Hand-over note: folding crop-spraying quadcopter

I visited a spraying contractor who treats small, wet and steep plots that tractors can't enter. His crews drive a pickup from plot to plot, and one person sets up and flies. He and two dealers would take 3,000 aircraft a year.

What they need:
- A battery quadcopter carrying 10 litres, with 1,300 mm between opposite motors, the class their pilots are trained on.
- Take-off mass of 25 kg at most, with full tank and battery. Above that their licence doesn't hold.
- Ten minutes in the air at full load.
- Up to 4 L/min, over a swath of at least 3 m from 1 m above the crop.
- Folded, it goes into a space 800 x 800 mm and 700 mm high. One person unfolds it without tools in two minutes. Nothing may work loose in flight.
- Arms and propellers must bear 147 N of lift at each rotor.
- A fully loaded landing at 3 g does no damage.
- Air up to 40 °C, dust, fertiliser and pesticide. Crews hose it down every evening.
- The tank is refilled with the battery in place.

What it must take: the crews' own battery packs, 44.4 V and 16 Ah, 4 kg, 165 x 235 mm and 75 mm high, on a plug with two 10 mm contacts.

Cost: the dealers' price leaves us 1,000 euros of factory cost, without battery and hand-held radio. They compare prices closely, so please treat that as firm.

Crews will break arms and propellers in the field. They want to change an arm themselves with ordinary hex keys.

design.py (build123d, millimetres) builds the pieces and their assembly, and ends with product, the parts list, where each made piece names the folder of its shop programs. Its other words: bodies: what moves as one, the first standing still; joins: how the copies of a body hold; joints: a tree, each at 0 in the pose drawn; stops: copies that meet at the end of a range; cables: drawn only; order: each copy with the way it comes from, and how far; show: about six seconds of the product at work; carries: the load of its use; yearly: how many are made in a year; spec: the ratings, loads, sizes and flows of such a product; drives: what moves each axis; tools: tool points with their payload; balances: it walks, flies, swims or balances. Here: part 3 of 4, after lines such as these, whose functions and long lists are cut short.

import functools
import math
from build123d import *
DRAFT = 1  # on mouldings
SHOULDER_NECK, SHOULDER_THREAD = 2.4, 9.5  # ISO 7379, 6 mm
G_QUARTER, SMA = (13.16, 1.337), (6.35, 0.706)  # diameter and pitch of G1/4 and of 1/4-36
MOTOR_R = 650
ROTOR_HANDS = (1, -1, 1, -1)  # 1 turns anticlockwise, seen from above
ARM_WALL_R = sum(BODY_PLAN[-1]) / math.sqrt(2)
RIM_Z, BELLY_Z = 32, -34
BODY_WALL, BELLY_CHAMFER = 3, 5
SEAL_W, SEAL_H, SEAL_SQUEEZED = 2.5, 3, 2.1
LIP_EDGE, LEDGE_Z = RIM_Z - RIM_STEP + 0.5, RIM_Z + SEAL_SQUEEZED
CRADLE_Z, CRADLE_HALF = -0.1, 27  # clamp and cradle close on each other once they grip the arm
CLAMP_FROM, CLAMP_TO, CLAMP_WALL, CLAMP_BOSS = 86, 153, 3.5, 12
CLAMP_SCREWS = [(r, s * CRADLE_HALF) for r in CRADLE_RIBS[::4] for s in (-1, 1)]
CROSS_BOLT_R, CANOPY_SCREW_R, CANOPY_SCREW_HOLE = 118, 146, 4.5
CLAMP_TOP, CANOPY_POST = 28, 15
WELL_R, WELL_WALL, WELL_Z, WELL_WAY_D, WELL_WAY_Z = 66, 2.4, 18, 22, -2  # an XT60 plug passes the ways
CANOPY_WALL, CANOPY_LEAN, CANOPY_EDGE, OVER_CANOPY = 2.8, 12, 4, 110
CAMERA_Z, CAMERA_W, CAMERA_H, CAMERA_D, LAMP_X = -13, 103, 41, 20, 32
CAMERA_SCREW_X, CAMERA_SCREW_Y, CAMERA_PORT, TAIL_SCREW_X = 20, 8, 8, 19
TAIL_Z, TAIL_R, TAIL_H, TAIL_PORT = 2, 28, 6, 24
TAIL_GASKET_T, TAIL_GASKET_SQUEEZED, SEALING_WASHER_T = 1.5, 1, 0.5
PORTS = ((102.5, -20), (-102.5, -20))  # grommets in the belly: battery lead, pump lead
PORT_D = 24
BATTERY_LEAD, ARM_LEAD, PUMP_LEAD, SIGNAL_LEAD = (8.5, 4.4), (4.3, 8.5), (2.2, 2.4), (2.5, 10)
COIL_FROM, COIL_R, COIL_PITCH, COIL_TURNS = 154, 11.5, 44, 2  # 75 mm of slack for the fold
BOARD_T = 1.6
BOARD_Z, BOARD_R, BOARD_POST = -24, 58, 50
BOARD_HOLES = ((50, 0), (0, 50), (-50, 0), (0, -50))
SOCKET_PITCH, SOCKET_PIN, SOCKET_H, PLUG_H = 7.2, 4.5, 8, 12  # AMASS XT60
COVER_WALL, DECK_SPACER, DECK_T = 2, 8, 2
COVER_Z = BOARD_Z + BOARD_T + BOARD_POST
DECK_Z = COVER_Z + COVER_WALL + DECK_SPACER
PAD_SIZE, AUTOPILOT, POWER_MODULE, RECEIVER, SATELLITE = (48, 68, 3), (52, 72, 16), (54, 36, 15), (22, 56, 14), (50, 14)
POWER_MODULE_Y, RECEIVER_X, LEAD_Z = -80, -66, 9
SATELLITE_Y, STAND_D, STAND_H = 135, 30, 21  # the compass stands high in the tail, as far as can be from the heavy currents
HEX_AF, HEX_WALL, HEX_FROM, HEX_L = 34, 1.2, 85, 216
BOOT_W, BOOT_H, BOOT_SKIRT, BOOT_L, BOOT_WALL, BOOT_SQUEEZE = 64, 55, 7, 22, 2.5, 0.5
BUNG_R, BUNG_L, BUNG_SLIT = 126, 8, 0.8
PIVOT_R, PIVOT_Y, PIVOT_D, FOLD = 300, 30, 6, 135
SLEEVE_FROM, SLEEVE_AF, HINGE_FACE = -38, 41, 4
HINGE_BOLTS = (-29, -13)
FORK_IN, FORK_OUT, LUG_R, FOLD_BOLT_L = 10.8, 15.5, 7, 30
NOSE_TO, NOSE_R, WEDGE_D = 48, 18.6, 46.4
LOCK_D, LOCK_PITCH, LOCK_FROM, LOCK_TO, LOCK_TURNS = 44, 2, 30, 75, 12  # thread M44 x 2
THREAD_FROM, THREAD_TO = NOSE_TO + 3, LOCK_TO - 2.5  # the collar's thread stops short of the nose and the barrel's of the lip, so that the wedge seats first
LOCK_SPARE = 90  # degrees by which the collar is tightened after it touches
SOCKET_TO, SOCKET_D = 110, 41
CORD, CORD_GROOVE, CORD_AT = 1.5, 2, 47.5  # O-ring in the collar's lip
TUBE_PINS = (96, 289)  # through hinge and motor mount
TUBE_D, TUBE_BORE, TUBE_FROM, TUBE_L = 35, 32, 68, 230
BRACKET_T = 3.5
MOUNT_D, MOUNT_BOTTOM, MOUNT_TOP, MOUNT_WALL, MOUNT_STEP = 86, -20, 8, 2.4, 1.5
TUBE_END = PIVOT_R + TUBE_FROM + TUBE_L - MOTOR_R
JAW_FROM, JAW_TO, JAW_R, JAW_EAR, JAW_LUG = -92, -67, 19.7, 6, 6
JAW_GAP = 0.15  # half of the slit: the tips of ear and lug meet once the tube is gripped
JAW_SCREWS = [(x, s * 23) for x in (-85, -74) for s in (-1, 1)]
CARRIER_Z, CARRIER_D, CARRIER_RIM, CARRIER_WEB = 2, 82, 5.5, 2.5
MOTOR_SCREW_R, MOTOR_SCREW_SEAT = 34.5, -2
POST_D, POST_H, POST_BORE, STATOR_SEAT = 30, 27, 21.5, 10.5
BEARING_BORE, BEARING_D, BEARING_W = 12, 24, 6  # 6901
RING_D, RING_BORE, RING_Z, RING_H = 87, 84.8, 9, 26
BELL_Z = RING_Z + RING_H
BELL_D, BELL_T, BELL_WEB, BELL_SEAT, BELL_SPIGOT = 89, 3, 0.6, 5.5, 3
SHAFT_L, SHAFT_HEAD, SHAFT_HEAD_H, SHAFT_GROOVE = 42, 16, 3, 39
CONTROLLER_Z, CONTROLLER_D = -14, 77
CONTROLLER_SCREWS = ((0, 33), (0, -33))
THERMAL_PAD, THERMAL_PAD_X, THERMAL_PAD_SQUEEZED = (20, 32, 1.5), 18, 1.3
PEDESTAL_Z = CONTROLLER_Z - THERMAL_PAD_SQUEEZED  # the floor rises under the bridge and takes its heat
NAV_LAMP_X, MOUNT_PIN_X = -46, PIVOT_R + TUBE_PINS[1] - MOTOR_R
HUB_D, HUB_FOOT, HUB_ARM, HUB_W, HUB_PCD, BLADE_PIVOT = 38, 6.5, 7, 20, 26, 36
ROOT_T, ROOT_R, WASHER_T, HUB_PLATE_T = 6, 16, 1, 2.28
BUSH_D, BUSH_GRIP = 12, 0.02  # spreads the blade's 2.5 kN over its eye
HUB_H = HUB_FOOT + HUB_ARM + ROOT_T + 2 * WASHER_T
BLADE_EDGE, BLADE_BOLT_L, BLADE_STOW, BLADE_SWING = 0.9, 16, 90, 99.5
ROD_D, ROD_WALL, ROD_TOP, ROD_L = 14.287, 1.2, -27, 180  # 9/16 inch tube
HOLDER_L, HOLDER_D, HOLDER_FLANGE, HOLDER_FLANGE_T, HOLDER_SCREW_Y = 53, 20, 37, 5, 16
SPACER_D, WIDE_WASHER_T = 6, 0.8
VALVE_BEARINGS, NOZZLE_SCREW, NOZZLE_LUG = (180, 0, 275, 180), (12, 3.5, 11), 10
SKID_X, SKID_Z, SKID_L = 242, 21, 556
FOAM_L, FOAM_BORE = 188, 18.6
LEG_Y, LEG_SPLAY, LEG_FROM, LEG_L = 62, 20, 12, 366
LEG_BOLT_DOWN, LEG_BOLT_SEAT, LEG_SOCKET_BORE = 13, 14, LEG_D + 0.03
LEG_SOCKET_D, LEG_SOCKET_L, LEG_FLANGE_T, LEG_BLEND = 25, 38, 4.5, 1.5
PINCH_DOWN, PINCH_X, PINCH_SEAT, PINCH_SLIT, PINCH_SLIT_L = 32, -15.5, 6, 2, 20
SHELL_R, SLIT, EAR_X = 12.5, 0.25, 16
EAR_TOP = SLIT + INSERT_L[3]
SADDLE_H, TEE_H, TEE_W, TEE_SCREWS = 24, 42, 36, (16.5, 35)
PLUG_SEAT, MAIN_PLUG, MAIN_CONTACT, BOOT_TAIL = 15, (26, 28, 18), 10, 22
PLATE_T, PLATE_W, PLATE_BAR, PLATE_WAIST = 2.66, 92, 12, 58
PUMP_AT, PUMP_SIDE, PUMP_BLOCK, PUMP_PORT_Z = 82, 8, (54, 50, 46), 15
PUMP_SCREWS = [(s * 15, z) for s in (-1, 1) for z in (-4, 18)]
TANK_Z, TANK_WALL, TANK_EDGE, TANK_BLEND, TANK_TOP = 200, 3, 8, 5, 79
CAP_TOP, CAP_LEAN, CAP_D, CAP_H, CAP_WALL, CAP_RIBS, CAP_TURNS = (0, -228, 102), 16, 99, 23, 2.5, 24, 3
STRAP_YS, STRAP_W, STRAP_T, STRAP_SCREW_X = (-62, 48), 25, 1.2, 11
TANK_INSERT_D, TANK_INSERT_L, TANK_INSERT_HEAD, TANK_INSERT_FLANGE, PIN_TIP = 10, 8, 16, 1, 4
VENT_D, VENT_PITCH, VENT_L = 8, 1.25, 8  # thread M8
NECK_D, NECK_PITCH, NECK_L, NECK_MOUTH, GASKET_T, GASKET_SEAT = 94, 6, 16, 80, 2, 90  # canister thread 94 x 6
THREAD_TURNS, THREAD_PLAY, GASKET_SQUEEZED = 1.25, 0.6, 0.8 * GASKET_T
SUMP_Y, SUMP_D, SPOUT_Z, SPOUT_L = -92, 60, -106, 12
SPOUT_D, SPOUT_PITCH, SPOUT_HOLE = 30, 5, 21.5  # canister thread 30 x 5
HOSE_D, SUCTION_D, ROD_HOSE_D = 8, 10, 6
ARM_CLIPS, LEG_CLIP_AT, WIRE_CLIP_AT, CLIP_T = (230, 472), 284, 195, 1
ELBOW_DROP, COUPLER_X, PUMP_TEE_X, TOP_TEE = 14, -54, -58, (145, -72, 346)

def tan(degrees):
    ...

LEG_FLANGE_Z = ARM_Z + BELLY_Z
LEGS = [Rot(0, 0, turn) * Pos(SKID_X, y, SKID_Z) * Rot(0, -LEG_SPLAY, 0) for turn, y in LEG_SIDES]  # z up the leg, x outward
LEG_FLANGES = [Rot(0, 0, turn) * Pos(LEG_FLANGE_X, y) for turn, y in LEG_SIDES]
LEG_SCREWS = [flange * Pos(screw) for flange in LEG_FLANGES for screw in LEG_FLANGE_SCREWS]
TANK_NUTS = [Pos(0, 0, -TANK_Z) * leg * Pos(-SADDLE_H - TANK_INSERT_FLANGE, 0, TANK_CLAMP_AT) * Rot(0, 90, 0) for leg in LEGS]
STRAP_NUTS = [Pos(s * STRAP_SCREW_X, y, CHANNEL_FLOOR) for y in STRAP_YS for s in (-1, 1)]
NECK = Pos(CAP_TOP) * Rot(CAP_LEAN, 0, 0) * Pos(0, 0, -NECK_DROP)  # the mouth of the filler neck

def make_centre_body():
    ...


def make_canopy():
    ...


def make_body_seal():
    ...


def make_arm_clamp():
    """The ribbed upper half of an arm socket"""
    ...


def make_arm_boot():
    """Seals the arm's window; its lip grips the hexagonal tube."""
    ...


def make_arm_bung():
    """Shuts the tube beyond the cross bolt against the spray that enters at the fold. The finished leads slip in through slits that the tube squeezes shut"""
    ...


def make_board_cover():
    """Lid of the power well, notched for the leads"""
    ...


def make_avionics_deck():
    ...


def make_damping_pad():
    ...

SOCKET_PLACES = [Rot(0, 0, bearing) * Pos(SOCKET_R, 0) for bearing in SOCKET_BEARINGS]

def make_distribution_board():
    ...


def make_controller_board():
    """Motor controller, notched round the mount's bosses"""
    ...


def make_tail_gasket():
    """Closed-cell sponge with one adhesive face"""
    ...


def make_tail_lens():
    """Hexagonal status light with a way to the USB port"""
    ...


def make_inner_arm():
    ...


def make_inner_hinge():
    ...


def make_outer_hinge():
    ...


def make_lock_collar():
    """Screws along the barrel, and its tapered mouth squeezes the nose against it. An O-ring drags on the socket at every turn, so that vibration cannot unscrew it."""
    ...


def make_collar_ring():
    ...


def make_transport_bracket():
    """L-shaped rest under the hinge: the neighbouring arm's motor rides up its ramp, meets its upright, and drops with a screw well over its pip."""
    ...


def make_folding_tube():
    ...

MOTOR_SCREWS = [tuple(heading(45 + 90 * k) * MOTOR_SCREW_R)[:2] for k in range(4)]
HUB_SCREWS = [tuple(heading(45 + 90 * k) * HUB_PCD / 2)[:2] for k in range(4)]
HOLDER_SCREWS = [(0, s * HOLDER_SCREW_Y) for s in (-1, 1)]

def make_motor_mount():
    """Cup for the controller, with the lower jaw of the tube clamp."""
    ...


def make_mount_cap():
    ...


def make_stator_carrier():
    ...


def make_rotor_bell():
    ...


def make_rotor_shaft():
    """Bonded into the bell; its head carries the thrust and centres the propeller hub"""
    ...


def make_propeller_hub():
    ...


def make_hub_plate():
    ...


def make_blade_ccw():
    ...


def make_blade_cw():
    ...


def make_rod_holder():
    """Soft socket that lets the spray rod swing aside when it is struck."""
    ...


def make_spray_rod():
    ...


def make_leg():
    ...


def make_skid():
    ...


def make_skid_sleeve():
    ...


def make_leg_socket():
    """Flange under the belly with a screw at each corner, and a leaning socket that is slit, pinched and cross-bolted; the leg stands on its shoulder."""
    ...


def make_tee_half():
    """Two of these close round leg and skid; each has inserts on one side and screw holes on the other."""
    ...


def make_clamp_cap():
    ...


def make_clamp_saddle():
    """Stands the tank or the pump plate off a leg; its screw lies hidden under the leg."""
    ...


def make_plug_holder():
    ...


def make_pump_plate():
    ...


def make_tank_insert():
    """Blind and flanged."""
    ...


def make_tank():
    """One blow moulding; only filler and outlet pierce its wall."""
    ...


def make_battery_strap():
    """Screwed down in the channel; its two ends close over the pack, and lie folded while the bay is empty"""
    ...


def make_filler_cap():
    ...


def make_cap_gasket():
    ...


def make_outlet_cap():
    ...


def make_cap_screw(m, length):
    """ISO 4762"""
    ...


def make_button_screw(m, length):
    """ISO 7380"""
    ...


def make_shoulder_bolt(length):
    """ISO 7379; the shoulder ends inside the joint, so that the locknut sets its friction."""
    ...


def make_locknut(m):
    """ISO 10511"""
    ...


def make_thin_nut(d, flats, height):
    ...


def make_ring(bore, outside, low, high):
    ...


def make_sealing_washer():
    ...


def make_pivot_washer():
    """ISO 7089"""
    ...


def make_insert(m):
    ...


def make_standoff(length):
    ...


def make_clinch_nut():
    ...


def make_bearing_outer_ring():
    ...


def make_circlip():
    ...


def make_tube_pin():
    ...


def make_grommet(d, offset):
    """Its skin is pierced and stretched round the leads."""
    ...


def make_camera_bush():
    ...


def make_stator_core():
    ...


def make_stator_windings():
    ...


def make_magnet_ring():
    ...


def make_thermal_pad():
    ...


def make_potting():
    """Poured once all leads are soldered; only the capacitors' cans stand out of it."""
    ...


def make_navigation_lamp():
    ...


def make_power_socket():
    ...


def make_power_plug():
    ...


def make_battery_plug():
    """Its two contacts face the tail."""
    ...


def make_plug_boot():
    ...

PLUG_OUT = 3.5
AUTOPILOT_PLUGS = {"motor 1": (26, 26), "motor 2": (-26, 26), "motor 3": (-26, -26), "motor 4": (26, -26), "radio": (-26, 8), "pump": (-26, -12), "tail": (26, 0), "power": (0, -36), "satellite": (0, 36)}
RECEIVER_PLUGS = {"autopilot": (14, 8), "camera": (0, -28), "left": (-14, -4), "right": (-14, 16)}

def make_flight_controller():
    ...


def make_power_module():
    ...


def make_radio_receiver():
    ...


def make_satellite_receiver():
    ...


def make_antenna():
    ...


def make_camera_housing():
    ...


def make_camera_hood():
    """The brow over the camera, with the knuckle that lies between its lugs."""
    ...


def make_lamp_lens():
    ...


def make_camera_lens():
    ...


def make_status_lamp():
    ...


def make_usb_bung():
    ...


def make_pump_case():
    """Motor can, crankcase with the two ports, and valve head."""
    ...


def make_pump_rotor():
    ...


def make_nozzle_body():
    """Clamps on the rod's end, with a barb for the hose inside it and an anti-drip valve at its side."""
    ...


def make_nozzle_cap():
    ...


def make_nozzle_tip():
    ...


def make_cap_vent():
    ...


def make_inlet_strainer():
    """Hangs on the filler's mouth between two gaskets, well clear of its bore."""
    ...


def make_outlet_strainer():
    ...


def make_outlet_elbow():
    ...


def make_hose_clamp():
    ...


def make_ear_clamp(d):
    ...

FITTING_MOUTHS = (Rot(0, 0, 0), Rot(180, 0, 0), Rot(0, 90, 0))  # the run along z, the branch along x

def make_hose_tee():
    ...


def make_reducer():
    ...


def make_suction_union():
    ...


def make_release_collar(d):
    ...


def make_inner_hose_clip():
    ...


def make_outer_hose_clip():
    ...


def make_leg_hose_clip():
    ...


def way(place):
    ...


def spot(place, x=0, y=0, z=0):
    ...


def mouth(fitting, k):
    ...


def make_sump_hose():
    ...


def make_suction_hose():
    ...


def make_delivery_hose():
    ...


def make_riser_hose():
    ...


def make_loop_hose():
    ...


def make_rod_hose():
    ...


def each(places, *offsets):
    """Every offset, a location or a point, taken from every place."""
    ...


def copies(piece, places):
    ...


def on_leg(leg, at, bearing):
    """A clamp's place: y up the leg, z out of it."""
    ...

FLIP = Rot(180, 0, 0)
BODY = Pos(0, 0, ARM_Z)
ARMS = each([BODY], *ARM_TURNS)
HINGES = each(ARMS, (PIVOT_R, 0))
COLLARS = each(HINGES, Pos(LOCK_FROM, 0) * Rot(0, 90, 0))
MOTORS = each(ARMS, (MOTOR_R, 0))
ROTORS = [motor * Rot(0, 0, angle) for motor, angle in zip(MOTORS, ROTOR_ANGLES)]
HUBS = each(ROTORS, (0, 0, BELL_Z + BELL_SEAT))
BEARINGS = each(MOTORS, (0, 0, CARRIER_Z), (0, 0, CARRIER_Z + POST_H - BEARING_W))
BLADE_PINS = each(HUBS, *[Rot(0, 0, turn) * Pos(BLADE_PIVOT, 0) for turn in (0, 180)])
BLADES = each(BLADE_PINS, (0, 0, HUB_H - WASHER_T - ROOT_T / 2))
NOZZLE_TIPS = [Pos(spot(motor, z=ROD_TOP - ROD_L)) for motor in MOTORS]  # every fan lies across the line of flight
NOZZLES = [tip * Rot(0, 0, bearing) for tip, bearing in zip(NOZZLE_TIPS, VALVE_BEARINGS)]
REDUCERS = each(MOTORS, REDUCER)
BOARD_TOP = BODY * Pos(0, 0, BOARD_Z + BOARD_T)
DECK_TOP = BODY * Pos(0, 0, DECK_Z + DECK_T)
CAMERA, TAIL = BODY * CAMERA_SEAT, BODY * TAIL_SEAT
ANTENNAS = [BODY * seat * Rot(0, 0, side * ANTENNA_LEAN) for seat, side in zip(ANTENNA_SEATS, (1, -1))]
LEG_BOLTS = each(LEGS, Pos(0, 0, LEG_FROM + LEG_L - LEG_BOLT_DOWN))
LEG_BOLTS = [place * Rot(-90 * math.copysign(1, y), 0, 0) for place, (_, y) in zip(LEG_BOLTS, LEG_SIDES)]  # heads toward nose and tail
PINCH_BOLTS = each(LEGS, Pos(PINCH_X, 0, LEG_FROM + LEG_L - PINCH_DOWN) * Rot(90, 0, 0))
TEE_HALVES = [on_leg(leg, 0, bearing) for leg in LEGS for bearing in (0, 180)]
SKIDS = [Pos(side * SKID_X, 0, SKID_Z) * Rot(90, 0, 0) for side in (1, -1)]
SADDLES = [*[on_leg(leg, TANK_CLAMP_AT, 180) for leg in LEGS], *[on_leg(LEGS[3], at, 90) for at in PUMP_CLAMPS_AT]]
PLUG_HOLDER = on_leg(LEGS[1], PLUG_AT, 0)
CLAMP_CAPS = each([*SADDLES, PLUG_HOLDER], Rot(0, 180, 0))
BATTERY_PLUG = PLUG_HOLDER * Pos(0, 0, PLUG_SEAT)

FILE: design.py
PLATE = on_leg(LEGS[3], PUMP_AT, 90) * Pos(0, 0, SADDLE_H)
PUMP = PLATE * Pos(PUMP_SIDE, 0, PLATE_T + PUMP_BLOCK[1] / 2) * Rot(-90, 0, 0)
TANK = Pos(0, 0, TANK_Z)
CAP = TANK * Pos(CAP_TOP) * Rot(CAP_LEAN, 0, 0)
STRAINER = TANK * NECK * Pos(0, 0, GASKET_SQUEEZED)
STRAP_SEATS = each(each([TANK], *STRAP_NUTS), (0, 0, TANK_INSERT_FLANGE + STRAP_T))
OUTLET = TANK * Pos(0, SUMP_Y, SPOUT_Z - GASKET_SQUEEZED)
UNION = OUTLET * Pos(COUPLER_X, 0, -7 - ELBOW_DROP) * Rot(0, 90, 0)
TEES = [PUMP * Pos(PUMP_TEE_X, 0, PUMP_PORT_Z), *[Pos(side * TOP_TEE[0], *TOP_TEE[1:]) * Rot(0, -5 * side, 0) * Rot(0, 0, 90) for side in (-1, 1)]]
LEG_CLIPS = [LEGS[leg] * Pos(0, 0, at) * Rot(0, 0, turn) for leg, at, turn in ((3, LEG_CLIP_AT, 135), (0, LEG_CLIP_AT, 45), (3, WIRE_CLIP_AT, 55))]  # two hoses, the pump's wires
PUMP_PORTS = PUMP * Pos(0, 0, PUMP_PORT_Z) * Rot(0, 90, 0)  # z toward the suction side
CANOPY_SEATS = each(ARMS, (CANOPY_SCREW_R, 0, CLAMP_TOP + CANOPY_POST + CANOPY_WALL))
CAMERA_SEATS = each([CAMERA], *[Pos(s * CAMERA_SCREW_X, CAMERA_SCREW_Y, -BODY_WALL) * FLIP for s in (-1, 1)])
TAIL_SEATS = each([TAIL], *[(s * TAIL_SCREW_X, 0, TAIL_H) for s in (-1, 1)])
FOLD_NUTS = each(HINGES, Pos(0, PIVOT_Y, -FORK_OUT) * FLIP)
BLADE_NUTS = each(BLADE_PINS, Pos(0, 0, HUB_FOOT) * FLIP)
HOLDER_SPACERS = each(MOTORS, *[Pos(x, y, MOUNT_BOTTOM) * FLIP for x, y in HOLDER_SCREWS])

if __name__ == "__main__":
    assembly = Compound(children=[
        BODY * make_centre_body(),  # Centre body-1
        BODY * make_canopy(),  # Canopy-1
        BODY * Pos(0, 0, LEDGE_Z) * make_body_seal(),  # Body seal-1
        *copies(make_standoff(CANOPY_POST), each(ARMS, (CANOPY_SCREW_R, 0, CLAMP_TOP))),  # Canopy post
        *copies(make_insert(3), each(ARMS, (CANOPY_SCREW_R, 0, CLAMP_TOP))),  # Canopy insert
        *copies(make_sealing_washer(), CANOPY_SEATS),  # Canopy washer
        *copies(make_button_screw(3, 8), each(CANOPY_SEATS, (0, 0, SEALING_WASHER_T))),  # Canopy screw
        BODY * Pos(*PORTS[0], BELLY_Z) * make_grommet(*BATTERY_LEAD),  # Battery grommet-1
        BODY * Pos(*PORTS[1], BELLY_Z) * make_grommet(*PUMP_LEAD),  # Pump grommet-1

        BODY * Pos(0, 0, BOARD_Z) * make_distribution_board(),  # Distribution board-1
        *copies(make_power_socket(), each([BOARD_TOP], *SOCKET_PLACES)),  # Power socket
        *copies(make_power_plug(), each([BOARD_TOP * Pos(0, 0, SOCKET_H)], *SOCKET_PLACES)),  # Power plug
        *copies(make_insert(3), each([BODY * Pos(0, 0, BOARD_Z)], *BOARD_HOLES)),  # Board insert
        *copies(make_standoff(BOARD_POST), each([BOARD_TOP], *BOARD_HOLES)),  # Board post
        BODY * Pos(0, 0, COVER_Z) * make_board_cover(),  # Board cover-1
        *copies(make_ring(3.2, SPACER_D, 0, DECK_SPACER), each([BODY * Pos(0, 0, COVER_Z + COVER_WALL)], *BOARD_HOLES)),  # Deck spacer
        BODY * Pos(0, 0, DECK_Z) * make_avionics_deck(),  # Avionics deck-1
        *copies(make_button_screw(3, 16), each([DECK_TOP], *BOARD_HOLES)),  # Deck screw
        DECK_TOP * make_damping_pad(),  # Damping pad-1
        DECK_TOP * Pos(0, 0, PAD_SIZE[2]) * make_flight_controller(),  # Flight controller-1
        DECK_TOP * Pos(0, POWER_MODULE_Y) * make_power_module(),  # Power module-1
        DECK_TOP * Pos(RECEIVER_X, 0) * make_radio_receiver(),  # Radio receiver-1
        DECK_TOP * Pos(0, SATELLITE_Y) * make_satellite_receiver(),  # Satellite receiver-1
        *copies(make_antenna(), ANTENNAS),  # Antenna
        *copies(make_thin_nut(SMA[0], 8, 3), each(ANTENNAS, Pos(0, 0, -BODY_WALL) * FLIP)),  # Antenna nut
        CAMERA * make_camera_housing(),  # Camera housing-1
        CAMERA * make_camera_hood(),  # Camera hood-1
        CAMERA * Pos(0, 0, CAMERA_D - 6) * make_camera_lens(),  # Camera lens-1

        *copies(make_lamp_lens(), each([CAMERA], *[(s * LAMP_X, 0, CAMERA_D - 6) for s in (-1, 1)])),  # Lamp lens
        CAMERA * Pos(0, CAMERA_SCREW_Y, -BODY_WALL) * make_camera_bush(),  # Camera bush-1
        *copies(make_sealing_washer(), CAMERA_SEATS),  # Camera washer
        *copies(make_button_screw(3, 10), each(CAMERA_SEATS, (0, 0, SEALING_WASHER_T))),  # Camera screw
        TAIL * make_status_lamp(),  # Status lamp-1
        TAIL * make_tail_gasket(),  # Tail gasket-1
        TAIL * make_tail_lens(),  # Tail lens-1
        TAIL * Pos(0, -5, TAIL_H) * make_usb_bung(),  # USB bung-1
        *copies(make_sealing_washer(), TAIL_SEATS),  # Tail washer
        *copies(make_button_screw(3, 16), each(TAIL_SEATS, (0, 0, SEALING_WASHER_T))),  # Tail screw

        *copies(make_inner_arm(), each(ARMS, (HEX_FROM, 0))),  # Inner arm
        *copies(make_arm_boot(), each(ARMS, (ARM_WALL_R - RIM_Z * tan(DRAFT) - BOOT_SQUEEZE, 0))),  # Arm boot
        *copies(make_arm_bung(), each(ARMS, (BUNG_R, 0))),  # Arm bung
        *copies(make_arm_clamp(), each(ARMS, (CROSS_BOLT_R, 0))),  # Arm clamp
        *copies(make_insert(4), each(ARMS, *[(x, y, CRADLE_Z) for x, y in CLAMP_SCREWS], (CROSS_BOLT_R, 0, -HEX_AF / 2))),  # Cradle insert
        *copies(make_cap_screw(4, 20), each(ARMS, *[(x, y, CLAMP_BOSS) for x, y in CLAMP_SCREWS])),  # Cradle screw
        *copies(make_cap_screw(4, 45), each(ARMS, (CROSS_BOLT_R, 0, HEX_AF / 2 + CLAMP_WALL))),  # Cross bolt
        *copies(make_inner_hinge(), HINGES),  # Inner hinge
        *copies(make_transport_bracket(), each(HINGES, (0, 0, -SLEEVE_AF / 2))),  # Transport bracket
        *copies(make_cap_screw(4, 50), each(HINGES, *[(x, 0, SLEEVE_AF / 2) for x in HINGE_BOLTS])),  # Sleeve bolt
        *copies(make_locknut(4), each(HINGES, *[Pos(x, 0, -SLEEVE_AF / 2 - BRACKET_T) * FLIP for x in HINGE_BOLTS])),  # Sleeve nut
        *copies(make_shoulder_bolt(FOLD_BOLT_L), each(HINGES, (0, PIVOT_Y, FORK_OUT))),  # Fold bolt
        *copies(make_pivot_washer(), FOLD_NUTS),  # Fold washer
        *copies(make_locknut(5), each(FOLD_NUTS, (0, 0, WASHER_T))),  # Fold nut
        *copies(make_outer_hinge(), HINGES),  # Outer hinge
        *copies(make_lock_collar(), COLLARS),  # Lock collar
        *copies(make_collar_ring(), each(COLLARS, (0, 0, CORD_AT))),  # Collar ring
        *copies(make_folding_tube(), each(HINGES, (TUBE_FROM, 0))),  # Folding tube
        *copies(make_tube_pin(), each(HINGES, *[(x, 0, -20) for x in TUBE_PINS])),  # Tube pin

        *copies(make_motor_mount(), MOTORS),  # Motor mount
        *copies(make_mount_cap(), each(MOTORS, ((JAW_FROM + JAW_TO) / 2, 0))),  # Mount cap
        *copies(make_cap_screw(3, 12), each(MOTORS, *[(x, y, JAW_GAP + JAW_EAR) for x, y in JAW_SCREWS])),  # Jaw screw
        *copies(make_thermal_pad(), each(MOTORS, (THERMAL_PAD_X, 0, PEDESTAL_Z))),  # Thermal pad
        *copies(make_controller_board(), each(MOTORS, (0, 0, CONTROLLER_Z))),  # Controller board
        *copies(make_button_screw(3, 6), each(MOTORS, *[(x, y, CONTROLLER_Z + BOARD_T) for x, y in CONTROLLER_SCREWS])),  # Controller screw
        *copies(make_potting(), MOTORS),  # Potting
        *copies(make_navigation_lamp(), each(MOTORS, (NAV_LAMP_X, 0, MOUNT_BOTTOM - 0.5))),  # Navigation lamp
        *copies(make_stator_carrier(), each(MOTORS, (0, 0, CARRIER_Z))),  # Stator carrier
        *copies(make_cap_screw(4, 10), each(MOTORS, *[Pos(x, y, MOTOR_SCREW_SEAT) * FLIP for x, y in MOTOR_SCREWS])),  # Carrier screw
        *copies(make_stator_core(), each(MOTORS, (0, 0, CARRIER_Z + STATOR_SEAT))),  # Stator core
        *copies(make_stator_windings(), each(MOTORS, (0, 0, CARRIER_Z + STATOR_SEAT))),  # Stator windings
        *copies(make_bearing_outer_ring(), BEARINGS),  # Bearing outer ring
        *copies(make_ring(BEARING_BORE, 15.8, 0, BEARING_W), BEARINGS),  # Bearing inner ring
        *copies(make_magnet_ring(), each(ROTORS, (0, 0, RING_Z))),  # Magnet ring
        *copies(make_rotor_bell(), each(ROTORS, (0, 0, BELL_Z))),  # Rotor bell
        *copies(make_rotor_shaft(), HUBS),  # Rotor shaft
        *copies(make_ring(BEARING_BORE + 0.1, 18, 0, 0.5), each(HUBS, (0, 0, -SHAFT_GROOVE))),  # Shim ring
        *copies(make_circlip(), each(HUBS, (0, 0, -SHAFT_GROOVE - 1))),  # Circlip

        *copies(make_propeller_hub(), HUBS),  # Propeller hub
        *copies(make_hub_plate(), each(HUBS, (0, 0, HUB_H))),  # Hub plate
        *copies(make_button_screw(4, 30), each(HUBS, *[(x, y, HUB_H + HUB_PLATE_T) for x, y in HUB_SCREWS])),  # Hub screw
        *copies(make_blade_ccw(), [place for k, place in enumerate(BLADES) if ROTOR_HANDS[k // 2] > 0]),  # Blade CCW
        *copies(make_blade_cw(), [place for k, place in enumerate(BLADES) if ROTOR_HANDS[k // 2] < 0]),  # Blade CW
        *copies(make_ring(PIVOT_D + 0.03, BUSH_D, -ROOT_T / 2, ROOT_T / 2), BLADES),  # Blade bush
        *copies(make_ring(PIVOT_D + 0.2, HUB_W - 1, 0, WASHER_T), each(BLADES, (0, 0, -ROOT_T / 2 - WASHER_T), (0, 0, ROOT_T / 2))),  # Friction washer
        *copies(make_shoulder_bolt(BLADE_BOLT_L), each(BLADE_PINS, (0, 0, HUB_H + HUB_PLATE_T))),  # Blade bolt
        *copies(make_pivot_washer(), BLADE_NUTS),  # Blade washer
        *copies(make_locknut(5), each(BLADE_NUTS, (0, 0, WASHER_T))),  # Blade nut

        *copies(make_leg_socket(), each([Pos(0, 0, LEG_FLANGE_Z)], *LEG_FLANGES)),  # Leg socket
        *copies(make_insert(4), each(LEG_SCREWS, Pos(0, 0, LEG_FLANGE_Z) * FLIP)),  # Belly insert
        *copies(make_button_screw(4, 12), each(LEG_SCREWS, Pos(0, 0, LEG_FLANGE_Z - LEG_FLANGE_T) * FLIP)),  # Belly screw
        *copies(make_leg(), each(LEGS, (0, 0, LEG_FROM))),  # Leg
        *copies(make_button_screw(4, 35), each(LEG_BOLTS, (0, 0, LEG_BOLT_SEAT))),  # Leg bolt
        *copies(make_locknut(4), each(LEG_BOLTS, Pos(0, 0, -LEG_BOLT_SEAT) * FLIP)),  # Leg nut
        *copies(make_button_screw(4, 20), each(PINCH_BOLTS, (0, 0, PINCH_SEAT))),  # Pinch bolt
        *copies(make_locknut(4), each(PINCH_BOLTS, Pos(0, 0, -PINCH_SEAT) * FLIP)),  # Pinch nut
        *copies(make_tee_half(), TEE_HALVES),  # Tee half
        *copies(make_insert(3), each(TEE_HALVES, *[(-EAR_X, y, EAR_TOP) for y in TEE_SCREWS])),  # Tee insert
        *copies(make_cap_screw(3, 10), each(TEE_HALVES, *[(EAR_X, y, EAR_TOP) for y in TEE_SCREWS])),  # Tee screw
        *copies(make_skid(), SKIDS),  # Skid
        *copies(make_skid_sleeve(), each(SKIDS, *[(0, 0, s * (SKID_L - FOAM_L) / 2) for s in (1, -1)])),  # Skid sleeve
        *copies(make_clamp_saddle(), SADDLES),  # Clamp saddle
        *copies(make_button_screw(4, 10), each(SADDLES[:4], Pos(0, 0, SADDLE_H - 3) * FLIP)),  # Tank screw
        *copies(make_button_screw(4, 8), each(SADDLES[4:], Pos(0, 0, SADDLE_H - 3) * FLIP)),  # Plate screw
        *copies(make_clamp_cap(), CLAMP_CAPS),  # Clamp cap
        *copies(make_insert(3), each([*SADDLES, PLUG_HOLDER], *[(s * EAR_X, 0, EAR_TOP) for s in (-1, 1)])),  # Clamp insert
        *copies(make_cap_screw(3, 10), each(CLAMP_CAPS, *[(s * EAR_X, 0, EAR_TOP) for s in (-1, 1)])),  # Clamp screw
        PLUG_HOLDER * make_plug_holder(),  # Plug holder-1
        BATTERY_PLUG * make_battery_plug(),  # Battery plug-1
        BATTERY_PLUG * make_plug_boot(),  # Plug boot-1
        BATTERY_PLUG * Pos(0, 0, -3) * FLIP * make_button_screw(3, 10),  # Plug screw-1

        TANK * make_tank(),  # Tank-1
        *copies(make_tank_insert(), each([TANK], *TANK_NUTS, *STRAP_NUTS)),  # Tank insert
        *copies(make_battery_strap(), each([TANK], *[(0, y) for y in STRAP_YS])),  # Battery strap
        *copies(make_ring(4.3, 12, 0, WASHER_T), STRAP_SEATS),  # Strap washer
        *copies(make_button_screw(4, 8), each(STRAP_SEATS, (0, 0, WASHER_T))),  # Strap screw
        CAP * make_filler_cap(),  # Filler cap-1
        *copies(make_cap_gasket(), [CAP * Pos(0, 0, -CAP_WALL), STRAINER]),  # Cap gasket
        CAP * make_cap_vent(),  # Cap vent-1
        CAP * Pos(0, 0, -CAP_WALL) * FLIP * make_thin_nut(VENT_D, 13, 4),  # Vent nut-1
        STRAINER * make_inlet_strainer(),  # Inlet strainer-1
        OUTLET * make_outlet_strainer(),  # Outlet strainer-1
        OUTLET * make_ring(18.4, SPOUT_D + 0.1, 0, GASKET_T),  # Strainer rim-1
        OUTLET * make_outlet_cap(),  # Outlet cap-1
        OUTLET * Pos(0, 0, -7) * make_outlet_elbow(),  # Outlet elbow-1
        mouth(UNION, 0) * make_sump_hose(),  # Sump hose-1
        UNION * Pos(0, 0, -COUPLER_X - 21) * FLIP * make_hose_clamp(),  # Hose clamp-1
        UNION * make_suction_union(),  # Suction union-1
        *copies(make_release_collar(SUCTION_D), each([UNION], *FITTING_MOUTHS[:2])),  # Union collar
        Location() * make_suction_hose(),  # Suction hose-1
        PUMP_PORTS * Pos(0, 0, 35) * make_ear_clamp(SUCTION_D),  # Suction clamp-1
        PLATE * make_pump_plate(),  # Pump plate-1
        *copies(make_clinch_nut(), each(SADDLES[4:], (0, 0, SADDLE_H + PLATE_T))),  # Clinch nut
        PUMP * make_pump_case(),  # Pump case-1
        PUMP * make_pump_rotor(),  # Pump rotor-1
        *copies(make_button_screw(3, 10), each([PLATE], *[Pos(PUMP_SIDE + x, y) * FLIP for x, y in PUMP_SCREWS])),  # Pump screw
        mouth(TEES[0], 2) * make_delivery_hose(),  # Delivery hose-1
        PUMP_PORTS * Pos(0, 0, -34) * make_ear_clamp(HOSE_D),  # Delivery clamp-1
        *copies(make_hose_tee(), TEES),  # Hose tee
        *copies(make_release_collar(HOSE_D), each(TEES, *FITTING_MOUTHS)),  # Tee collar
        Location() * make_riser_hose(),  # Riser hose-1
        Location() * make_loop_hose(),  # Loop hose-1
        *copies(make_leg_hose_clip(), LEG_CLIPS),  # Leg hose clip
        *copies(make_inner_hose_clip(), each(ARMS, Plane.YZ.offset(ARM_CLIPS[0]).location)),  # Inner hose clip
        *copies(make_outer_hose_clip(), each(ARMS, Plane.YZ.offset(ARM_CLIPS[1]).location)),  # Outer hose clip
        *copies(make_reducer(), REDUCERS),  # Hose reducer
        *copies(make_release_collar(HOSE_D), REDUCERS),  # Inlet collar
        *copies(make_release_collar(ROD_HOSE_D), each(REDUCERS, FLIP)),  # Outlet collar
        *copies(make_rod_hose(), MOTORS),  # Rod hose
        *copies(make_rod_holder(), each(MOTORS, (0, 0, MOUNT_BOTTOM))),  # Rod holder
        *copies(make_ring(3.2, SPACER_D, 0, HOLDER_FLANGE_T), HOLDER_SPACERS),  # Holder spacer
        *copies(make_ring(3.2, 9, 0, WIDE_WASHER_T), each(HOLDER_SPACERS, (0, 0, HOLDER_FLANGE_T))),  # Holder washer
        *copies(make_button_screw(3, 10), each(HOLDER_SPACERS, (0, 0, HOLDER_FLANGE_T + WIDE_WASHER_T))),  # Holder screw
        *copies(make_spray_rod(), each(MOTORS, (0, 0, ROD_TOP))),  # Spray rod
        *copies(make_nozzle_body(), NOZZLES),  # Nozzle body
        *copies(make_ear_clamp(ROD_HOSE_D), each(NOZZLES, (0, 0, 4))),  # Nozzle clamp
        *copies(make_button_screw(3, 10), each(NOZZLES, Pos(NOZZLE_SCREW) * Rot(-90, 0, 0))),  # Nozzle screw
        *copies(make_nozzle_cap(), NOZZLES),  # Nozzle cap
        *copies(make_nozzle_tip(), NOZZLE_TIPS),  # Nozzle tip
    ])


# ---------------------------------------------------------------- pieces

NYLON, ALUMINIUM, DIE_CAST, STAINLESS = "PA6-GF30", "aluminium 6061-T6", "aluminium A380", "stainless steel 304"
ORANGE, BLACK, BLUE, MILKY, BLACK_METAL = "#f2641e plastic", "#17171a plastic", "#1240d8 plastic", "#e0dccb plastic", "#141416 paint"
ANODISED = "#141416 anodised"
FOUR = range(4)


def xyz(vector):
    return [round(v, 4) for v in Vector(vector)]


def thread(male, d, pitch, start, end):
    return {"male": male, "d": d, "pitch": pitch, "from": xyz(start), "to": xyz(end)}


def tapped(m, points, top, bottom):
    return [thread(False, m, {3: 0.5, 4: 0.7}[m], (x, y, top), (x, y, bottom)) for x, y in points]


def made(material, finish, **words):
    return {"material": material, "finish": finish, **words}


def unit(name, material, finish, grams, **words):
    return {"bought": name, "material": material, "finish": finish, "grams": grams, **words}


def standard(sizes, **words):
    return {name: {"bought": size, **words} for size, names in sizes.items() for name in names}


def standoff(length):
    return unit(f"male-female hexagon standoff M3 x {length} + 6, 5.5 across flats, brass", "brass", "brass", round(0.22 * length, 1),
                threads=[thread(True, 3, 0.5, (0, 0, -0.75), (0, 0, -6)), *tapped(3, [(0, 0)], length, length - 6)])


def shoulder_bolt(length):
    return unit(f"shoulder screw {PIVOT_D} x {length}, M5, ISO 7379, stainless", STAINLESS, "stainless steel", round(3.8 + 0.22 * length, 1),
                threads=[thread(True, 5, 0.8, (0, 0, -length - SHOULDER_NECK), (0, 0, -length - SHOULDER_THREAD))])


def grommet(leads):
    return unit(f"push-in blind grommet with a barbed lip, {PORT_D} mm hole, pierced for {leads} leads", "rubber EPDM", "black rubber", 2.4)


def ear_clamp(d):
    return unit(f"stepless ear clamp for a hose of {d} mm, 5 wide, stainless", STAINLESS, "stainless steel", 1)


def hose_length(d, grams, finish="#b9bbb4 plastic"):
    return unit(f"polyurethane hose {d} mm, 10 bar", "TPU", finish, grams, flexible=True, tube=d)


def fitting(kind, grams, finish=BLACK):
    return unit(f"push-in {kind}, 10 bar, FKM seals", "acetal (POM)", finish, grams)


def strap(size):
    return unit(f"hose clip, nylon strap for a {size} mm tube and an {HOSE_D} mm hose", "PA6", BLACK, 0.7, flexible=True)


MADE = {
    "Centre body": made(NYLON, ORANGE),
    "Canopy": made("ASA", ORANGE),
    "Arm clamp": made(NYLON, BLACK),
    "Arm boot": made("rubber EPDM", "black rubber"),
    "Arm bung": made("rubber EPDM", "black rubber"),
    "Distribution board": made("FR4", "green"),
    "Board cover": made("ABS V0", BLACK),
    "Avionics deck": made("phenolic laminate", BLACK),
    "Damping pad": made("foam", "dark grey foam"),
    "Tail lens": made("PC", "clear"),
    "Tail gasket": made("foam", "black foam"),
    "Inner arm": made(ALUMINIUM, ANODISED),
    "Inner hinge": made(NYLON, BLACK),
    "Outer hinge": made("PARA-GF50", BLACK, threads=[thread(True, LOCK_D, LOCK_PITCH, (NOSE_TO + 2 * LOCK_PITCH, 0, 0), (THREAD_TO, 0, 0))]),
    "Lock collar": made(NYLON, BLACK, threads=[thread(False, LOCK_D, LOCK_PITCH, (0, 0, THREAD_FROM - LOCK_FROM), (0, 0, LOCK_TO - LOCK_FROM))]),
    "Transport bracket": made(NYLON, BLACK),
    "Motor mount": made(DIE_CAST, BLACK_METAL, threads=[*tapped(3, JAW_SCREWS, -JAW_GAP, -JAW_GAP - JAW_LUG), *tapped(3, CONTROLLER_SCREWS, CONTROLLER_Z, MOUNT_BOTTOM),
                                                        *tapped(3, HOLDER_SCREWS, MOUNT_BOTTOM, CONTROLLER_Z - 1)]),
    "Mount cap": made(DIE_CAST, BLACK_METAL),
    "Controller board": made("FR4", "green"),
    "Stator carrier": made(DIE_CAST, BLACK_METAL, threads=tapped(4, MOTOR_SCREWS, 0, CARRIER_RIM + 0.5)),
    "Rotor bell": made(DIE_CAST, BLACK_METAL, threads=tapped(4, HUB_SCREWS, BELL_SEAT, 0.5 - BELL_SPIGOT)),
    "Rotor shaft": made("stainless steel 420", "stainless steel"),
    "Propeller hub": made(ALUMINIUM, ANODISED),
    "Hub plate": made("aluminium 5052-H32", ANODISED),
    "Blade CCW": made(NYLON, BLACK),
    "Blade CW": made(NYLON, BLACK),
    "Rod holder": made("TPU", "black rubber"),
    "Spray rod": made(ALUMINIUM, ANODISED),
    "Leg socket": made(NYLON, BLACK),
    "Leg": made(ALUMINIUM, ANODISED),
    "Tee half": made(NYLON, BLACK),
    "Skid": made(ALUMINIUM, ANODISED),
    "Skid sleeve": made("foam", "black foam"),
    "Clamp saddle": made(NYLON, BLACK),
    "Clamp cap": made(NYLON, BLACK),
    "Plug holder": made(NYLON, BLACK),
    "Pump plate": made("aluminium 5052-H32", ANODISED),
    "Tank": made("HDPE", MILKY),
    "Cap gasket": made("rubber EPDM", "black rubber"),
}

# Black-oxide stainless; those in motors, hubs, arms and legs that have no locknut are set with threadlocker, which is not listed
SCREWS = {
    "ISO4762 M3x10": ("Tee screw", "Clamp screw"),
    "ISO4762 M3x12": ("Jaw screw",),
    "ISO4762 M4x10": ("Carrier screw",),
    "ISO4762 M4x20": ("Cradle screw",),
    "ISO4762 M4x45": ("Cross bolt",),
    "ISO4762 M4x50": ("Sleeve bolt",),
    "ISO7380 M3x6": ("Controller screw",),
    "ISO7380 M3x8": ("Canopy screw",),
    "ISO7380 M3x10": ("Camera screw", "Plug screw", "Pump screw", "Holder screw", "Nozzle screw"),
    "ISO7380 M3x16": ("Deck screw", "Tail screw"),
    "ISO7380 M4x8": ("Plate screw", "Strap screw"),
    "ISO7380 M4x10": ("Tank screw",),
    "ISO7380 M4x12": ("Belly screw",),
    "ISO7380 M4x20": ("Pinch bolt",),
    "ISO7380 M4x30": ("Hub screw",),
    "ISO7380 M4x35": ("Leg bolt",),
}
NUTS = {
    "ISO10511 M4": ("Sleeve nut", "Leg nut", "Pinch nut"),
    "ISO10511 M5": ("Fold nut", "Blade nut"),
    "ISO4035 M8": ("Vent nut",),
    "ISO7089 M5": ("Fold washer", "Blade washer"),
}
STANDARD = {
    "NYLON M3": ("Canopy washer", "Camera washer", "Tail washer"),
    "INSERT M3x5": ("Canopy insert", "Board insert", "Tee insert", "Clamp insert"),
    "INSERT M4x8": ("Cradle insert", "Belly insert"),
    f"ORING {SOCKET_D}x{CORD}": ("Collar ring",),
    "CLINCH M4": ("Clinch nut",),
    "BEARING 6901": ("Bearing outer ring", "Bearing inner ring"),
}

MOTOR_KIT = "frameless brushless outrunner motor 81 x 18, 100 rpm/V, 44.4 V, 2300 W"
PUMP_UNIT = "brushless diaphragm pump with motor driver and check valves, 44.4 V 60 W, 5 L/min, 3.5 bar"
CAMERA_UNIT = "nose camera with two LED lamps, 12 V 6 W"
NOZZLE_UNIT = "flat-fan nozzle 110-03 with anti-drip valve and quarter-turn cap, 1.2 L/min at 300 kPa"
STRAINER_UNIT = "hat strainer, 50 mesh, bonded into a 30 x 2 sealing rim"
PLUG_UNIT = f"anti-spark battery plug, two {MAIN_CONTACT} mm contacts for 6 AWG, 220 A continuous"
BOUGHT = {
    "Canopy post": standoff(CANOPY_POST),
    "Board post": standoff(BOARD_POST),
    "Deck spacer": unit(f"aluminium round spacer M3 x {DECK_SPACER}, plain, outside {SPACER_D}", "aluminium", "plain aluminium", 0.4),
    "Fold bolt": shoulder_bolt(FOLD_BOLT_L),
    "Blade bolt": shoulder_bolt(BLADE_BOLT_L),
    "Blade bush": unit(f"plain bush {PIVOT_D} x {BUSH_D} x {ROOT_T}, ISO 4379, bronze", "phosphor bronze", "brass", 4.4),
    "Friction washer": unit("nylon washer 6.2 x 19 x 1", "PA6", "white plastic", 0.3),
    "Holder spacer": unit("aluminium round spacer M3 x 5, plain, outside 6", "aluminium", "plain aluminium", 0.3),
    "Holder washer": unit("large washer ISO7093 M3, 9 x 0.8, stainless", STAINLESS, "stainless steel", 0.4),
    "Shim ring": unit("shim ring 12 x 18 x 0.5, stainless, DIN 988", STAINLESS, "stainless steel", 0.6),  # picked from 0.3 to 0.7 thick to take up the end play
    "Circlip": unit("shaft circlip DIN 471 12 x 1, groove 11.5 x 1.1", "stainless spring steel 301", "stainless steel", 0.5, flexible=True),
    "Tube pin": unit("slotted spring pin ISO 8752 3 x 40, heavy duty, 6.32 kN", "stainless spring steel 301", "stainless steel", 1.3, flexible=True),
    "Tank insert": unit("blind flanged heat-set insert M4 for polyethylene, barbed and knurled 10 x 8, stainless", "stainless steel 316", "stainless steel", 5.5,
                        threads=tapped(4, [(0, 0)], TANK_INSERT_FLANGE, TANK_INSERT_FLANGE - TANK_INSERT_L)),
    "Battery strap": unit("hook-and-loop battery strap 25 x 560 with two eyelets, undyed webbing, 400 N", "fabric", "#e0dccb fabric", 11),
    "Strap washer": unit("large washer ISO7093 M4, 12 x 1, stainless", STAINLESS, "stainless steel", 0.8),
    "Filler cap": unit(f"canister screw cap {NECK_D} x {NECK_PITCH} with a hole for a breather", "PP", BLUE, 35),
    "Outlet cap": unit(f"canister screw cap {SPOUT_D} x {SPOUT_PITCH} with a G1/4 port", "PP", MILKY, 7, threads=[thread(False, *G_QUARTER, (0, 0, -7), (0, 0, 0))]),
    "Battery grommet": grommet("two"),
    "Pump grommet": grommet("three"),
    "Camera bush": unit("rubber cable bush for an 8 mm hole and a 3 mm lead", "rubber EPDM", "black rubber", 0.3),
    "Body seal": unit(f"closed-cell EPDM sponge strip {SEAL_W} x {SEAL_H}, self-adhesive", "foam", "black foam", 1.5),  # its ends are butted and bonded
    "Folding tube": unit("carbon fibre tube 35 x 32 x 230, ground, cut and drilled to order", "carbon fibre", BLACK, 56),
    "Stator core": unit(MOTOR_KIT, "electrical steel M270-35A", "dark grey paint", 230),
    "Stator windings": unit(MOTOR_KIT, "copper", "copper", 140),
    "Magnet ring": unit(MOTOR_KIT, "mild steel S235", BLACK_METAL, 105),
    "Thermal pad": unit("thermal gap pad 20 x 32 x 1.5, 6 W/mK, insulating to 5 kV", "silicone", "grey rubber", 2.3),
    "Potting": unit("two-part silicone potting compound, self-bonding, 35 mL", "silicone", "dark grey rubber", 36),
    "Navigation lamp": unit("navigation lamp, LED, 12 V 1 W", "PC", "clear", 3),
    "Power socket": unit("XT60 board socket, 60 A", "PA6", "yellow plastic", 3.5),
    "Power plug": unit("XT60 cable plug, 60 A", "PA6", "yellow plastic", 4),
    "Battery plug": unit(PLUG_UNIT, "PA6", BLACK, 36, threads=tapped(3, [(0, 0)], 0, 8)),
    "Plug boot": unit(PLUG_UNIT, "PVC", "#7a1f22 plastic", 6),
    "Flight controller": unit("flight controller with gyros, accelerometers and barometer, 5 V 3 W", "ABS", "dark grey plastic", 85),
    "Power module": unit("power module with fuse, 44.4 V to 5 V 3 A and 12 V 2 A", "ABS", "dark grey plastic", 45),
    "Radio receiver": unit("radio and video link 2.4 GHz, 12 V 3 W", "ABS", BLACK, 30),
    "Satellite receiver": unit("satellite receiver with compass, on its stand, 5 V 0.5 W", "ABS", BLACK, 39),
    "Antenna": unit("whip antenna 2.4 GHz on an SMA bulkhead elbow", "ABS", BLACK, 20, threads=[thread(True, *SMA, (0, 0, 0), (0, 0, -9))]),
    "Antenna nut": unit("SMA bulkhead nut 1/4-36", "brass", "brass", 0.6, threads=[thread(False, *SMA, (0, 0, 0), (0, 0, 3))]),
    "Camera housing": unit(CAMERA_UNIT, "ABS", BLACK, 60, threads=tapped(3, [(s * CAMERA_SCREW_X, CAMERA_SCREW_Y) for s in (-1, 1)], 0, 8)),
    "Camera hood": unit(CAMERA_UNIT, "ABS", ORANGE, 2),
    "Camera lens": unit(CAMERA_UNIT, "glass", "#23262e plastic", 5),
    "Lamp lens": unit(CAMERA_UNIT, "PC", "#f4f2e8 plastic", 3),
    "Status lamp": unit("status lamp with LED and USB-C port, 5 V 1 W", "ABS", BLACK, 14, threads=tapped(3, [(s * TAIL_SCREW_X, 0) for s in (-1, 1)], -BODY_WALL, -BODY_WALL - 8.5)),
    "USB bung": unit("silicone bung for a USB-C port", "silicone", "black rubber", 0.5),
    "Pump case": unit(PUMP_UNIT, "PP", BLACK, 260,
                      threads=[thread(False, 3, 0.5, (x, PUMP_BLOCK[1] / 2, z), (x, PUMP_BLOCK[1] / 2 - 8, z)) for x, z in PUMP_SCREWS]),
    "Pump rotor": unit(PUMP_UNIT, STAINLESS, "stainless steel", 90),
    "Nozzle body": unit(NOZZLE_UNIT, "PP", BLACK, 24, threads=[thread(False, 3, 0.5, Vector(NOZZLE_SCREW) - (0, 4.5, 0), Vector(NOZZLE_SCREW) - (0, 8, 0))]),
    "Nozzle cap": unit(NOZZLE_UNIT, "PP", "#0f7a5a plastic", 5),
    "Nozzle tip": unit(NOZZLE_UNIT, "acetal (POM)", BLACK, 2),
    "Cap vent": unit("breather valve M8 with a sealing lip", "PP", "white plastic", 3, threads=[thread(True, VENT_D, VENT_PITCH, (0, 0, 0), (0, 0, -VENT_L))]),
    "Inlet strainer": unit("basket strainer, 50 mesh, 90 mm rim", "PP", "white plastic", 12),
    "Outlet strainer": unit(STRAINER_UNIT, "stainless steel 316", "stainless steel", 1.5),
    "Strainer rim": unit(STRAINER_UNIT, "rubber EPDM", "black rubber", 1),

    "Outlet elbow": unit("barbed swivel elbow G1/4 with O-ring, for a 10 mm hose", "PP", BLACK, 5, threads=[thread(True, *G_QUARTER, (0, 0, 0), (0, 0, 6.5))]),
    "Hose clamp": unit("worm-drive hose clamp 8 to 12, stainless", STAINLESS, "stainless steel", 5),
    "Suction clamp": ear_clamp(SUCTION_D),
    "Delivery clamp": ear_clamp(HOSE_D),
    "Nozzle clamp": ear_clamp(ROD_HOSE_D),
    "Suction union": fitting("union 10 mm", 6),
    "Union collar": fitting("union 10 mm", 0.3, BLUE),
    "Hose tee": fitting("tee 8 mm", 7),
    "Tee collar": fitting("tee 8 mm", 0.3, BLUE),
    "Hose reducer": fitting("reducer 8 to 6 mm", 4),
    "Inlet collar": fitting("reducer 8 to 6 mm", 0.3, BLUE),
    "Outlet collar": fitting("reducer 8 to 6 mm", 0.2, BLUE),
    "Sump hose": hose_length(SUCTION_D, 2),
    "Suction hose": hose_length(SUCTION_D, 6),
    "Delivery hose": hose_length(HOSE_D, 1),
    "Riser hose": hose_length(HOSE_D, 10),
    "Loop hose": hose_length(HOSE_D, 26),
    "Rod hose": hose_length(ROD_HOSE_D, 3),
    "Leg hose clip": strap(19),
    "Inner hose clip": strap(HEX_AF),
    "Outer hose clip": strap(TUBE_D),
}


# ---------------------------------------------------------------- bodies, joins and joints

def one(piece, k=0):
    return f"{piece}-{k + 1}"


def some(piece, count, k=0):
    """The k-th lot of so many copies."""
    return [one(piece, k * count + n) for n in range(count)]


def lots(k, counts):
    return [name for piece, count in counts.items() for name in some(piece, count, k)]


def blade_name(n):
    return one("Blade CCW" if ROTOR_HANDS[n // 2] > 0 else "Blade CW", n // 4 * 2 + n % 2)


def joined(how, host, names):
    return [[name, host, how] for name in names]


ON_ARM = {"Outer hinge": 1, "Folding tube": 1, "Tube pin": 2, "Outer hose clip": 1, "Motor mount": 1, "Mount cap": 1, "Jaw screw": 4, "Thermal pad": 1, "Controller board": 1,
          "Controller screw": 2, "Potting": 1, "Navigation lamp": 1, "Stator carrier": 1, "Carrier screw": 4, "Stator core": 1, "Stator windings": 1, "Bearing outer ring": 2, "Rod holder": 1,
          "Holder spacer": 2, "Holder washer": 2, "Holder screw": 2, "Spray rod": 1, "Rod hose": 1, "Hose reducer": 1, "Inlet collar": 1, "Outlet collar": 1,
          "Nozzle body": 1, "Nozzle clamp": 1, "Nozzle cap": 1, "Nozzle tip": 1, "Nozzle screw": 1}
ON_ROTOR = {"Rotor bell": 1, "Magnet ring": 1, "Rotor shaft": 1, "Bearing inner ring": 2, "Shim ring": 1, "Circlip": 1, "Propeller hub": 1, "Hub plate": 1, "Hub screw": 4,
            "Friction washer": 4, "Blade bolt": 2, "Blade washer": 2, "Blade nut": 2}
BODIES = {"frame": ["Centre body-1"], "pump rotor": ["Pump rotor-1"], "cap": ["Filler cap-1", "Cap gasket-1", "Cap vent-1", "Vent nut-1"]}
JOINS = [
    *joined("press", "Centre body-1", lots(0, {"Board insert": 4, "Cradle insert": 20, "Belly insert": len(LEG_SCREWS)})),
    *joined("solder", "Distribution board-1", some("Power socket", len(SOCKET_PLACES))),
    *[[one("Power plug", k), one("Power socket", k), "press"] for k in range(len(SOCKET_PLACES))],
    *joined("glue", "Avionics deck-1", ["Damping pad-1", "Power module-1", "Radio receiver-1", "Satellite receiver-1"]),  # double-sided tape
    ["Flight controller-1", "Damping pad-1", "glue"],
    *joined("glue", "Board cover-1", some("Deck spacer", 4)),
    ["Body seal-1", "Canopy-1", "glue"],
    ["Tail gasket-1", "Centre body-1", "glue"],
    *joined("snap", "Centre body-1", ["Battery grommet-1", "Pump grommet-1"]),
    ["Camera bush-1", "Centre body-1", "press"],
    ["USB bung-1", "Tail lens-1", "press"],
    *[join for k in range(len(TEE_HALVES)) for join in joined("press", one("Tee half", k), some("Tee insert", 2, k))],
    *[[one("Leg socket", k), one("Leg", k), "clamp"] for k in FOUR],
    *[[one("Skid sleeve", k), one("Skid", k // 2), "press"] for k in FOUR],
    *[join for k, host in enumerate([*some("Clamp saddle", len(SADDLES)), "Plug holder-1"]) for join in joined("press", host, some("Clamp insert", 2, k))],
    ["Cap gasket-2", "Inlet strainer-1", "press"],
    ["Cap gasket-2", "Tank-1", "rests"],
    *joined("press", "Tank-1", some("Tank insert", len(TANK_NUTS + STRAP_NUTS))),
    *joined("press", "Pump plate-1", some("Clinch nut", 2)),
    ["Cap gasket-1", "Filler cap-1", "press"],
    *joined("press", "Sump hose-1", ["Outlet elbow-1", "Suction union-1"]),
    ["Hose clamp-1", "Sump hose-1", "clamp"],
    ["Strainer rim-1", "Outlet cap-1", "press"],
    *joined("press", "Suction union-1", some("Union collar", 2)),
    *[join for k in range(len(TEES)) for join in joined("press", one("Hose tee", k), some("Tee collar", 3, k))],
    *joined("press", "Suction hose-1", ["Suction union-1", "Pump case-1"]),
    *joined("press", "Delivery hose-1", ["Pump case-1", "Hose tee-1"]),
    *joined("press", "Riser hose-1", ["Hose tee-1", "Hose tee-2"]),
    *joined("press", "Loop hose-1", ["Hose tee-1", "Hose tee-3"]),
    ["Suction clamp-1", "Suction hose-1", "crimp"],
    ["Delivery clamp-1", "Delivery hose-1", "crimp"],
    *joined("clamp", "Leg-4", ["Leg hose clip-1", "Leg hose clip-3"]),
    ["Leg hose clip-2", "Leg-1", "clamp"],
]
JOINTS = [
    {"name": "pump", "type": "hinge", "on": "frame", "moves": "pump rotor", "at": xyz(PUMP.position), "axis": xyz(way(PUMP))},
    {"name": "cap", "type": "screw", "on": "frame", "moves": "cap", "at": xyz(CAP.position), "axis": xyz(way(CAP)), "pitch": NECK_PITCH, "range": [0, 360 * CAP_TURNS], "comes_out": True},
]
STOPS = []
UNLOCKED = {f"collar {k + 1}": 360 * LOCK_TURNS for k in FOUR}
STOWED = {f"blade {n + 1}": BLADE_STOW * (1 - 2 * (n % 2)) for n in range(len(BLADES))}
FOLDED = {f"fold {k + 1}": FOLD for k in FOUR}

for k in FOUR:
    arm, fold, collar, rotor = (f"{name} {k + 1}" for name in ("arm", "fold", "collar", "rotor"))
    blades = {f"blade {n + 1}": n for n in (2 * k, 2 * k + 1)}
    BODIES |= {arm: lots(k, ON_ARM), collar: [one("Lock collar", k), one("Collar ring", k)], rotor: lots(k, ON_ROTOR), **{name: [blade_name(n), one("Blade bush", n)] for name, n in blades.items()}}
    JOINS += [[one(a, k), one(b, k), how] for a, b, how in (
        ("Canopy insert", "Arm clamp", "press"), ("Arm boot", "Inner arm", "press"), ("Arm bung", "Inner arm", "press"), ("Inner hose clip", "Inner arm", "clamp"),
        ("Inner hinge", "Inner arm", "glue"), ("Folding tube", "Outer hinge", "glue"), ("Outer hose clip", "Folding tube", "clamp"), ("Collar ring", "Lock collar", "press"),
        ("Thermal pad", "Motor mount", "glue"),  # it clings by its own tack
        ("Potting", "Motor mount", "glue"), ("Navigation lamp", "Motor mount", "glue"), ("Stator core", "Stator carrier", "glue"), ("Magnet ring", "Rotor bell", "glue"), ("Rotor shaft", "Rotor bell", "glue"),
        ("Spray rod", "Rod holder", "press"), ("Nozzle body", "Spray rod", "clamp"), ("Rod hose", "Nozzle body", "press"), ("Hose reducer", "Rod hose", "press"),
        ("Nozzle clamp", "Rod hose", "crimp"), ("Inlet collar", "Hose reducer", "press"), ("Outlet collar", "Hose reducer", "press"))]
    JOINS += [[pin, one(host, k), "press"] for pin, host in zip(some("Tube pin", 2, k), ("Outer hinge", "Motor mount"))]
    JOINS += [[one("Blade bush", n), blade_name(n), "press"] for n in blades.values()]
    JOINS += joined("press", one("Stator carrier", k), some("Bearing outer ring", 2, k))
    JOINS += joined("press", one("Rotor shaft", k), some("Bearing inner ring", 2, k))  # a push fit between bell and circlip, so that the rotor draws out
    JOINTS += [
        {"name": fold, "type": "hinge", "on": "frame", "moves": arm, "at": xyz(spot(HINGES[k], y=PIVOT_Y)), "axis": [0, 0, 1], "range": [0, FOLD],
         "after": {collar: UNLOCKED[collar], **{name: STOWED[name] for name in blades}}, "holds_by": [one("Lock collar", k), one("Inner hinge", k)]},
        {"name": collar, "type": "screw", "on": arm, "moves": collar, "at": xyz(COLLARS[k].position), "axis": xyz(way(COLLARS[k])), "pitch": LOCK_PITCH,
         "range": [-LOCK_SPARE, UNLOCKED[collar]], "comes_out": True},
        {"name": rotor, "type": "hinge", "on": arm, "moves": rotor, "at": xyz(spot(MOTORS[k], z=CARRIER_Z + POST_H / 2)), "axis": [0, 0, 1]},
        *[{"name": name, "type": "hinge", "on": rotor, "moves": name, "at": xyz(BLADES[n].position), "axis": [0, 0, 1], "range": [-BLADE_SWING, BLADE_SWING],
           "holds_by": [one("Friction washer", 2 * n), blade_name(n)]} for name, n in blades.items()],
    ]
    STOPS += [{"joint": fold, "at": 0, "between": [one("Outer hinge", k), one("Inner hinge", k)]},
              {"joint": fold, "at": FOLD, "between": [one("Motor mount", k), one("Transport bracket", (k + 1) % 4)]},
              *[{"joint": name, "at": s * BLADE_SWING, "between": [blade_name(n), one("Propeller hub", k)]} for name, n in blades.items() for s in (-1, 1)]]


# ---------------------------------------------------------------- cables and arm hoses

ABOVE, BELOW, OUTWARD = (0, 0, 1), (0, 0, -1), (1, 0, 0)
POLES = ((1, "red rubber"), (-1, "black rubber"))
PLUG_TOP, LEAD_LEVEL = BOARD_Z + BOARD_T + SOCKET_H + PLUG_H, DECK_Z + DECK_T + LEAD_Z
OVER_WELL = (WELL_Z + COVER_Z) / 2
# The phase leads pass the shaft on their way to the side windows of the carrier, so that the motor lifts clear for soldering and potting.
PHASE_LOOPS = (((22, 11), (8, 15.5), (-1, 23), (0, 31)), ((22, 1), (4, 8), (-7, 15), (-9, 24), (-8, 31)), ((22, -11), (8, -15.5), (-1, -23), (0, -31)))
PAST_THE_PIN = (((MOUNT_PIN_X, 10, -2),), ((MOUNT_PIN_X - 4, 6, -7), (TUBE_END, -1, -6)))


def run(place, *stations, body="frame"):
    """Stations of a cable in a place's coordinates: x, y, z and, where it is led, its direction."""
    return [(body, spot(place, x, y, z), spot(place, *led[0]) - place.position if led else None) for x, y, z, *led in stations]


def cable(d, finish, *runs):
    stations = [station for stretch in runs for station in stretch]
    through = []
    for k, (body, point, led) in enumerate(stations):
        if led is None:
            led = (point - stations[k - 1][1]).normalized() + (stations[k + 1][1] - point).normalized()
        through.append([body, xyz(point), xyz(led.normalized())])
    return {"d": d, "finish": finish, "through": through}


def lead_plug(plugs, name, size, origin=(0, 0), sense=1):
    """The station at a unit's plug: a lead leaves it with sense 1 and enters it with -1."""
    x, y = plugs[name]
    out = Vector(math.copysign(1, x), 0) if abs(x) == size[0] / 2 else Vector(0, math.copysign(1, y))
    return (*(Vector(x, y, LEAD_LEVEL) + Vector(origin) + out * PLUG_OUT), tuple(out * sense))


def autopilot(name):
    return lead_plug(AUTOPILOT_PLUGS, name, AUTOPILOT)


def receiver(name, sense=1):
    return lead_plug(RECEIVER_PLUGS, name, RECEIVER, (RECEIVER_X, 0), sense)


def down_the_arm(k, radius, turn):
    """Through the bung and beside the bolts and pins; a loose coil in the inner arm pays the lead out as the arm folds."""
    arm, advance = ARMS[k] * Rot(turn, 0, 0), (COIL_PITCH, 0, 2 * math.pi * COIL_R)
    coil = [run(arm * Rot(90 * n, 0, 0), (COIL_FROM + COIL_PITCH * n / 4, COIL_R, 0, advance))[0] for n in range(1, 4 * COIL_TURNS)]
    return [*run(arm, (HEX_FROM + 15, radius, 0, OUTWARD), (BUNG_R + BUNG_L + 2, radius, 0, OUTWARD)), *coil, *run(arm, (PIVOT_R - 38, radius, 0, OUTWARD)),
            *run(arm, (PIVOT_R + 50, radius, 0, OUTWARD), (MOTOR_R + JAW_FROM, radius, 0, OUTWARD), body=f"arm {k + 1}")]
